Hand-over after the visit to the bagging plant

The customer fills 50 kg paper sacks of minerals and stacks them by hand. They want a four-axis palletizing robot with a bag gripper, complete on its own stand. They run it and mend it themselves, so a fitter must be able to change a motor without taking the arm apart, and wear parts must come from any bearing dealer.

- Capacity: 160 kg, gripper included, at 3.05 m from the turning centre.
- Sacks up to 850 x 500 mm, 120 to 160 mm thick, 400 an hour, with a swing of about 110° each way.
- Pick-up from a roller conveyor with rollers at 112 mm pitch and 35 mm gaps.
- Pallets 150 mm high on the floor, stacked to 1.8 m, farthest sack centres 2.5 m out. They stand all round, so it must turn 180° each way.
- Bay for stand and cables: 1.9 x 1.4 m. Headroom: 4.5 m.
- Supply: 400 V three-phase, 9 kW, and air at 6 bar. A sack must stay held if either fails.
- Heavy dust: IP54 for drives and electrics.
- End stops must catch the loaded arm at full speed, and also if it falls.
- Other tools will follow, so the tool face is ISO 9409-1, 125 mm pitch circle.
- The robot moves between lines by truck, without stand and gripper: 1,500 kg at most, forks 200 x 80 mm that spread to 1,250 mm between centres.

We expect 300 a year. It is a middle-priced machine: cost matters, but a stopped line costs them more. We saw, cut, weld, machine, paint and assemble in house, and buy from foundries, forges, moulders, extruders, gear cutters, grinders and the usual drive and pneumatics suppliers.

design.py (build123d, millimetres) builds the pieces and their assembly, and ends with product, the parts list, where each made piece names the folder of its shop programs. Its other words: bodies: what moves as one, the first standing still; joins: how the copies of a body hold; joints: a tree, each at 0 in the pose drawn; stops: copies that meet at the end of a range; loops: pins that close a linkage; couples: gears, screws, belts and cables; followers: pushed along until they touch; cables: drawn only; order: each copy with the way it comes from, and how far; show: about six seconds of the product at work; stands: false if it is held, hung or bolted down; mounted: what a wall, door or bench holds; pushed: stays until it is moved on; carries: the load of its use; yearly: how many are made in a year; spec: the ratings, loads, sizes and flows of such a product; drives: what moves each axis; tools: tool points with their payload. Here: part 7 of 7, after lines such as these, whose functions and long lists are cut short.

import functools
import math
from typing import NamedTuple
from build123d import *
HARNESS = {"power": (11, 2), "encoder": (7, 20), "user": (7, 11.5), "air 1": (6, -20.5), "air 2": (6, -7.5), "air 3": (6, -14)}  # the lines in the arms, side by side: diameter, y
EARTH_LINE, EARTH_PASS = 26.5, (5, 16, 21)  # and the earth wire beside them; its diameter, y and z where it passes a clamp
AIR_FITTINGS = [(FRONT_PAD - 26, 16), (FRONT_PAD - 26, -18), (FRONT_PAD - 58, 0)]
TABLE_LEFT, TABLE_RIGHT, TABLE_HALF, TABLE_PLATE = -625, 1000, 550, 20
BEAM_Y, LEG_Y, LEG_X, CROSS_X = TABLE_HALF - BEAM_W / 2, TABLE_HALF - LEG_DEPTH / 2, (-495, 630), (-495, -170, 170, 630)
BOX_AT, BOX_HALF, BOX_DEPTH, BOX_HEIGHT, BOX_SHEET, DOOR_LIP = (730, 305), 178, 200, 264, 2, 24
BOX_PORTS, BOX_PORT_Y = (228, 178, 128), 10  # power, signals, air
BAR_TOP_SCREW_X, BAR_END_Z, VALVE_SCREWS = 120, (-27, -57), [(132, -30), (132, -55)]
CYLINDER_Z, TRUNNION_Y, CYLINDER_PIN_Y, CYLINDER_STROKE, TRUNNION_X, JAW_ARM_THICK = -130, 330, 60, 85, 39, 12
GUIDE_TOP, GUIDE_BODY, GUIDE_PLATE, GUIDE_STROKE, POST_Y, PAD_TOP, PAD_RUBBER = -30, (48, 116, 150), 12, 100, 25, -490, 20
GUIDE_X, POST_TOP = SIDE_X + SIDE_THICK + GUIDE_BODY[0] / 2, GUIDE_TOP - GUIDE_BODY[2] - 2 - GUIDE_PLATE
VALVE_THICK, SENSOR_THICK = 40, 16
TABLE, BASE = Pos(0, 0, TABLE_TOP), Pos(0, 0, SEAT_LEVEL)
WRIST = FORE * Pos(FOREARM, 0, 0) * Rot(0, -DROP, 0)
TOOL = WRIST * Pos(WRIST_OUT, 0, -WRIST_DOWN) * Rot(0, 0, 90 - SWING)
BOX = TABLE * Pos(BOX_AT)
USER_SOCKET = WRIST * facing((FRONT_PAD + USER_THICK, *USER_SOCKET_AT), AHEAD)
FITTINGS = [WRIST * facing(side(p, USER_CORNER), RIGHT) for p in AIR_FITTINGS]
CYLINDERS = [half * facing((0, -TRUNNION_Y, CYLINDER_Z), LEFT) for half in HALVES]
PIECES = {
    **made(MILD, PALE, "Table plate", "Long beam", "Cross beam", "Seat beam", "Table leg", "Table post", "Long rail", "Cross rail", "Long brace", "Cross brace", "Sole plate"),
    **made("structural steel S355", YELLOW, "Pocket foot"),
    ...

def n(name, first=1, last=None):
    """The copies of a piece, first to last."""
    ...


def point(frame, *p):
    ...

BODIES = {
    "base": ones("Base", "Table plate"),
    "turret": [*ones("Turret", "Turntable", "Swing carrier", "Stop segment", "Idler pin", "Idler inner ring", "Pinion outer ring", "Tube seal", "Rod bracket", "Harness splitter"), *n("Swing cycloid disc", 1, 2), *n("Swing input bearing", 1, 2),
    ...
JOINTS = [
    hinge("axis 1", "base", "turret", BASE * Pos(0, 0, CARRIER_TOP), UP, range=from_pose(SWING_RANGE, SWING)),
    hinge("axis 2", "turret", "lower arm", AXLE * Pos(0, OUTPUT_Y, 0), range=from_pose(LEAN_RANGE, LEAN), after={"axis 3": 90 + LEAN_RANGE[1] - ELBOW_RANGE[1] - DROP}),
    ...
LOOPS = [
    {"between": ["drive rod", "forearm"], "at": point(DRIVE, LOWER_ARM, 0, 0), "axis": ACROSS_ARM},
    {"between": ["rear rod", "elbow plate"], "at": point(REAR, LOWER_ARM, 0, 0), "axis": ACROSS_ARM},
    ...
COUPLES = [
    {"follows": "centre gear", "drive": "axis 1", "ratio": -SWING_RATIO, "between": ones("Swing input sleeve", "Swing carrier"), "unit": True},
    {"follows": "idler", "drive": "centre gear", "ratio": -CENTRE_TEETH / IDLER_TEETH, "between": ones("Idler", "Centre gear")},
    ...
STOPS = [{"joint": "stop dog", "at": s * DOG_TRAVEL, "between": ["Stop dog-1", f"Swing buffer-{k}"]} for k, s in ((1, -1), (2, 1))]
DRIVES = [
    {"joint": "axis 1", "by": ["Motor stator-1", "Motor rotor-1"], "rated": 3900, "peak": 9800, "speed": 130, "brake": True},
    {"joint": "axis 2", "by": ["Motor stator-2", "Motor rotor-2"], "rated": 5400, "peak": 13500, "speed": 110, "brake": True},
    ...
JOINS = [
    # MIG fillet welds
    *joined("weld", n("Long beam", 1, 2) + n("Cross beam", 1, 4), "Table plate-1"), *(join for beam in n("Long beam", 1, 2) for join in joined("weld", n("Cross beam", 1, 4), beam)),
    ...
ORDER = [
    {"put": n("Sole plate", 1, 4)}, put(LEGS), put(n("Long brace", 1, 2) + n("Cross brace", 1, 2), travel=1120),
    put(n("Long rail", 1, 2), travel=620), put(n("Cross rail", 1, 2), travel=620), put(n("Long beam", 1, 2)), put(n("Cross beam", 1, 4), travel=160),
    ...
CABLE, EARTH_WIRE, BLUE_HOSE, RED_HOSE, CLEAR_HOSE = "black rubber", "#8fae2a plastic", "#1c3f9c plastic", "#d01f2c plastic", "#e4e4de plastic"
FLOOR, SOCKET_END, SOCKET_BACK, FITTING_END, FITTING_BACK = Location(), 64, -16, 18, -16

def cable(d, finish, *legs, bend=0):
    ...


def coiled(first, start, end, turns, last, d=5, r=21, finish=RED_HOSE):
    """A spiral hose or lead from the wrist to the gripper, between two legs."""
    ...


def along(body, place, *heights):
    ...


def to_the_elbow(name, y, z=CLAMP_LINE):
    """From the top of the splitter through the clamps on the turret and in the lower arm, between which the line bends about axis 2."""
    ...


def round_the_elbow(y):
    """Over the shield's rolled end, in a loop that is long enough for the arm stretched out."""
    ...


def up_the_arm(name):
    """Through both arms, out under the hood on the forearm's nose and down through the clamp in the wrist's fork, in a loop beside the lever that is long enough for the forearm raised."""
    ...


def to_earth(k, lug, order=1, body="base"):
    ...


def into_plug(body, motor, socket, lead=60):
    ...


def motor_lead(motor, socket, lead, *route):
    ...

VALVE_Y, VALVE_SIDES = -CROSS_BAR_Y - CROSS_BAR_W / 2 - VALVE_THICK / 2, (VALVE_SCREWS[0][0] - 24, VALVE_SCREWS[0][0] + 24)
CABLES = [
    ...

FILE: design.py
    motor_lead(1, 0, 85, (-230, 330, 400), (-60, 400, 470), (190, 350, 500)),
    motor_lead(1, 1, 60, (-195, 300, 440), (-40, 360, 440), (250, 345, 480)),
    motor_lead(2, 0, 200, (10, -165, 472), (10, -330, 472), (250, -350, 510)),
    motor_lead(2, 1, 200, (20, -160, 495), (25, -325, 495), (200, -345, 535)),
    # to the wrist: power, encoder, user lead and three hoses
    cable(HARNESS["power"][0], CABLE, *up_the_arm("power"), ("wrist", WRIST, (108, -84, -60), (136, -86, 20), (150, -175, 70)), into_plug("wrist", 3, 0, 55), bend=36),
    cable(HARNESS["encoder"][0], CABLE, *up_the_arm("encoder"), ("wrist", WRIST, (86, -66, -92), (104, -66, 60), (168, -155, 80)), into_plug("wrist", 3, 1, 38), bend=28),
    cable(HARNESS["user"][0], CABLE, *up_the_arm("user"), ("wrist", WRIST, (112, -55, -80), (175, -92, -38), (290, -96, -38), (338, -96, 0)), along("wrist", USER_SOCKET, SOCKET_BACK), bend=28),
    *(cable(HARNESS[name][0], CABLE, *up_the_arm(name), ("wrist", WRIST, (140, -84, z / 2 - 40), (230, -84, z), (x, -84, z)), along("wrist", fitting, FITTING_BACK), bend=30)
      for name, (x, z), fitting in zip(("air 1", "air 2", "air 3"), AIR_FITTINGS, FITTINGS)),
    # from the wrist to the gripper, with slack for axis 4
    coiled([along("wrist", FITTINGS[1], FITTING_END, 50)], (-205, -10, 150), (-105, -60, 35), 9, [("tool", TOOL, (-70, -125, 18), (40, -150, 10), (120, VALVE_Y, 40), (120, VALVE_Y, -14))]),
    coiled([along("wrist", FITTINGS[2], FITTING_END, 70)], (-250, 20, 140), (-262, -20, -120), 11,
           [("tool", TOOL, (-245, -85, -130), (-190, -145, -110), (20, -165, -70), (60, VALVE_Y, -60), (VALVE_SIDES[0], VALVE_Y, -60))]),
    cable(10, BLUE_HOSE, along("wrist", FITTINGS[0], FITTING_END), ("wrist", TOOL, (-250, 10, 248), (-290, -80, 90), (-305, -140, -250), (-292, -140, -600)),
          ("tool", TOOL, (-292, -250, -600), (-298, -235, -200), (-170, -222, -82), (VALVE_SCREWS[0][0], -222, -82), (VALVE_SCREWS[0][0], VALVE_Y - VALVE_THICK / 2, -82)), bend=150),
    coiled([along("wrist", USER_SOCKET, SOCKET_END, SOCKET_END + 15)], (-205, -195, 195), (-205, -195, 170), 3,
           [("tool", TOOL, (-225, -200, 110), (-270, -200, -70), (-205, -195, -178), (-140, -185, -122), (-60, -178, -95), (0, -170, -5), (50, VALVE_Y + 2, -35), (VALVE_SIDES[0], VALVE_Y + 2, -35))], 7, 22, CABLE),
    coiled([("wrist", USER_SOCKET, (9, 0, SOCKET_END), (9, 0, SOCKET_END + 15))], (-135, -205, 245), (-100, -205, 245), 5,
           [("tool", TOOL, (-45, -205, 215), (180, -150, 0), (275, -128, -66), (415, -128, -60), (505, -128, 5), (505, -128, -40))], 6, 19, CABLE),
    # from the valves to the cylinders, and the leads of their reed switches
    *(cable(d, CABLE, ("tool", TOOL, (VALVE_SIDES[0], VALVE_Y - 14, -22 - 8 * k), (50, VALVE_Y - 14, -22 - 8 * k)), ("near cylinder", CYLINDERS[0], (0, -100 + 6 * k, z), (0, -35, z)), bend=40)
      for k, (d, z) in enumerate(((6, 12), (4, 80), (6, 136)))),
    *(cable(d, CABLE, ("tool", TOOL, (VALVE_SIDES[0], VALVE_Y + 8, -78 - 8 * k), (70, VALVE_Y + 8, -78 - 8 * k), (65, 135, -82 - 8 * k)), ("far cylinder", CYLINDERS[1], (-50, -95, z), (0, -95, z), (0, -35, z)), bend=24)
      for k, (d, z) in enumerate(((6, 136), (4, 80), (6, 12)))),
    *(cable(d, CABLE, ("tool", TOOL, (146, VALVE_Y - 4 + y / 2, -14), (146, VALVE_Y - 4 + y / 2, 25 - y / 2), (GUIDE_X, y, 25 - y / 2), (GUIDE_X, y, GUIDE_TOP)), bend=26) for d, y in ((6, -22), (4, 0), (6, 22))),
    *(cable(6, CLEAR_HOSE, ("tool", TOOL, (VALVE_SIDES[0], VALVE_Y + 12, z), (55, VALVE_Y, z - 20), (-GUIDE_X, VALVE_Y, end), (-GUIDE_X, -GUIDE_BODY[1] / 2, end)), bend=40) for z, end in ((-46, -70), (-54, -140))),
    # earth: 16 mm2 from the cabinet, up behind a leg, to the table and on to the base; the box from the signal socket's earth pin; both arms from the splitter, by their clamps, under which the paint is masked
    # the arms' earth wires are tied to the harness
    cable(7, EARTH_WIRE, ("base", FLOOR, (LEG_X[0], 820, 3.5), (LEG_X[0], 640, 3.5), (LEG_X[0], TABLE_HALF + 5, 120)), ("base", TABLE, (LEG_X[0], TABLE_HALF + 5, 30), (LEG_X[0] + 40, 470, 12)), to_earth(0, -1)),
    cable(7, EARTH_WIRE, to_earth(0, 1, -1), ("base", BASE, (-235, 400, 50), (-290, 340, 72)), to_earth(1, -1)),
    cable(5, EARTH_WIRE, ("base", BOX, (BOX_HALF + SOCKET_BACK, BOX_PORT_Y + 13, BOX_PORTS[1]), (40, BOX_PORT_Y + 30, BOX_PORTS[1] + 10), (0, 80, 200)), to_earth(2, -1)),
    cable(5, EARTH_WIRE, *to_the_elbow("earth", *EARTH_PASS[1:]), to_earth(3, -1, 1, "lower arm"), bend=38),
    cable(5, EARTH_WIRE, to_earth(3, 1, -1, "lower arm"), *round_the_elbow(EARTH_LINE), to_earth(4, -1, 1, "forearm"), bend=38),
]

OPEN = {"near stroke": CYLINDER_STROKE, "far stroke": CYLINDER_STROKE, "pad stroke": 0}
SHUT = {"near stroke": 0, "far stroke": 0, "pad stroke": 80}
product = {
    "name": "Four-axis palletizing robot with bag gripper",
    "yearly": 300,
    "pieces": PIECES,
    "bodies": BODIES,
    "joins": JOINS,
    "joints": JOINTS,
    "loops": LOOPS,
    "couples": COUPLES,
    "followers": [{"joint": "stop dog", "between": ["Stop dog-1", "Turntable-1"], "pushed": True}],
    "stops": STOPS,
    "drives": DRIVES,
    "tools": [{"on": "Tool flange-1", "at": point(TOOL), "payload_kg": 160}],
    "carries": [{"on": n("Finger", 1, 8), "newtons": 2000}],  # a 50 kg bag lifted at 1 g, under the pad
    "cables": CABLES,
    "order": ORDER,
    "show": [
        {"move": {"axis 2": 14, "axis 3": 6, **OPEN}, "seconds": 0.9},
        {"move": SHUT, "seconds": 0.5},
        {"move": {"axis 2": -35, "axis 3": -58}, "seconds": 1.3},
        {"move": {"axis 1": 110, "axis 4": -200, "axis 2": 8, "axis 3": -28}, "seconds": 1.7},
        {"move": OPEN, "seconds": 0.5},
        {"move": {"axis 1": 0, "axis 2": 0, "axis 3": 0, "axis 4": 0, "near stroke": 0, "far stroke": 0}, "seconds": 1.6},
    ],
    "stands": False,
    "mounted": n("Sole plate", 1, 4),  # anchored to the floor
    "spec": {"grams": 1200000 + 630000 + 60000,  # an estimate: robot, table with pockets and box, gripper
             "volts": 400, "watts": 9000, "mates": [["Tool flange-1", "PCD 125"]],
             "ip": 54},  # of motors, gears, plugs and box; the arms' hollows are open
}
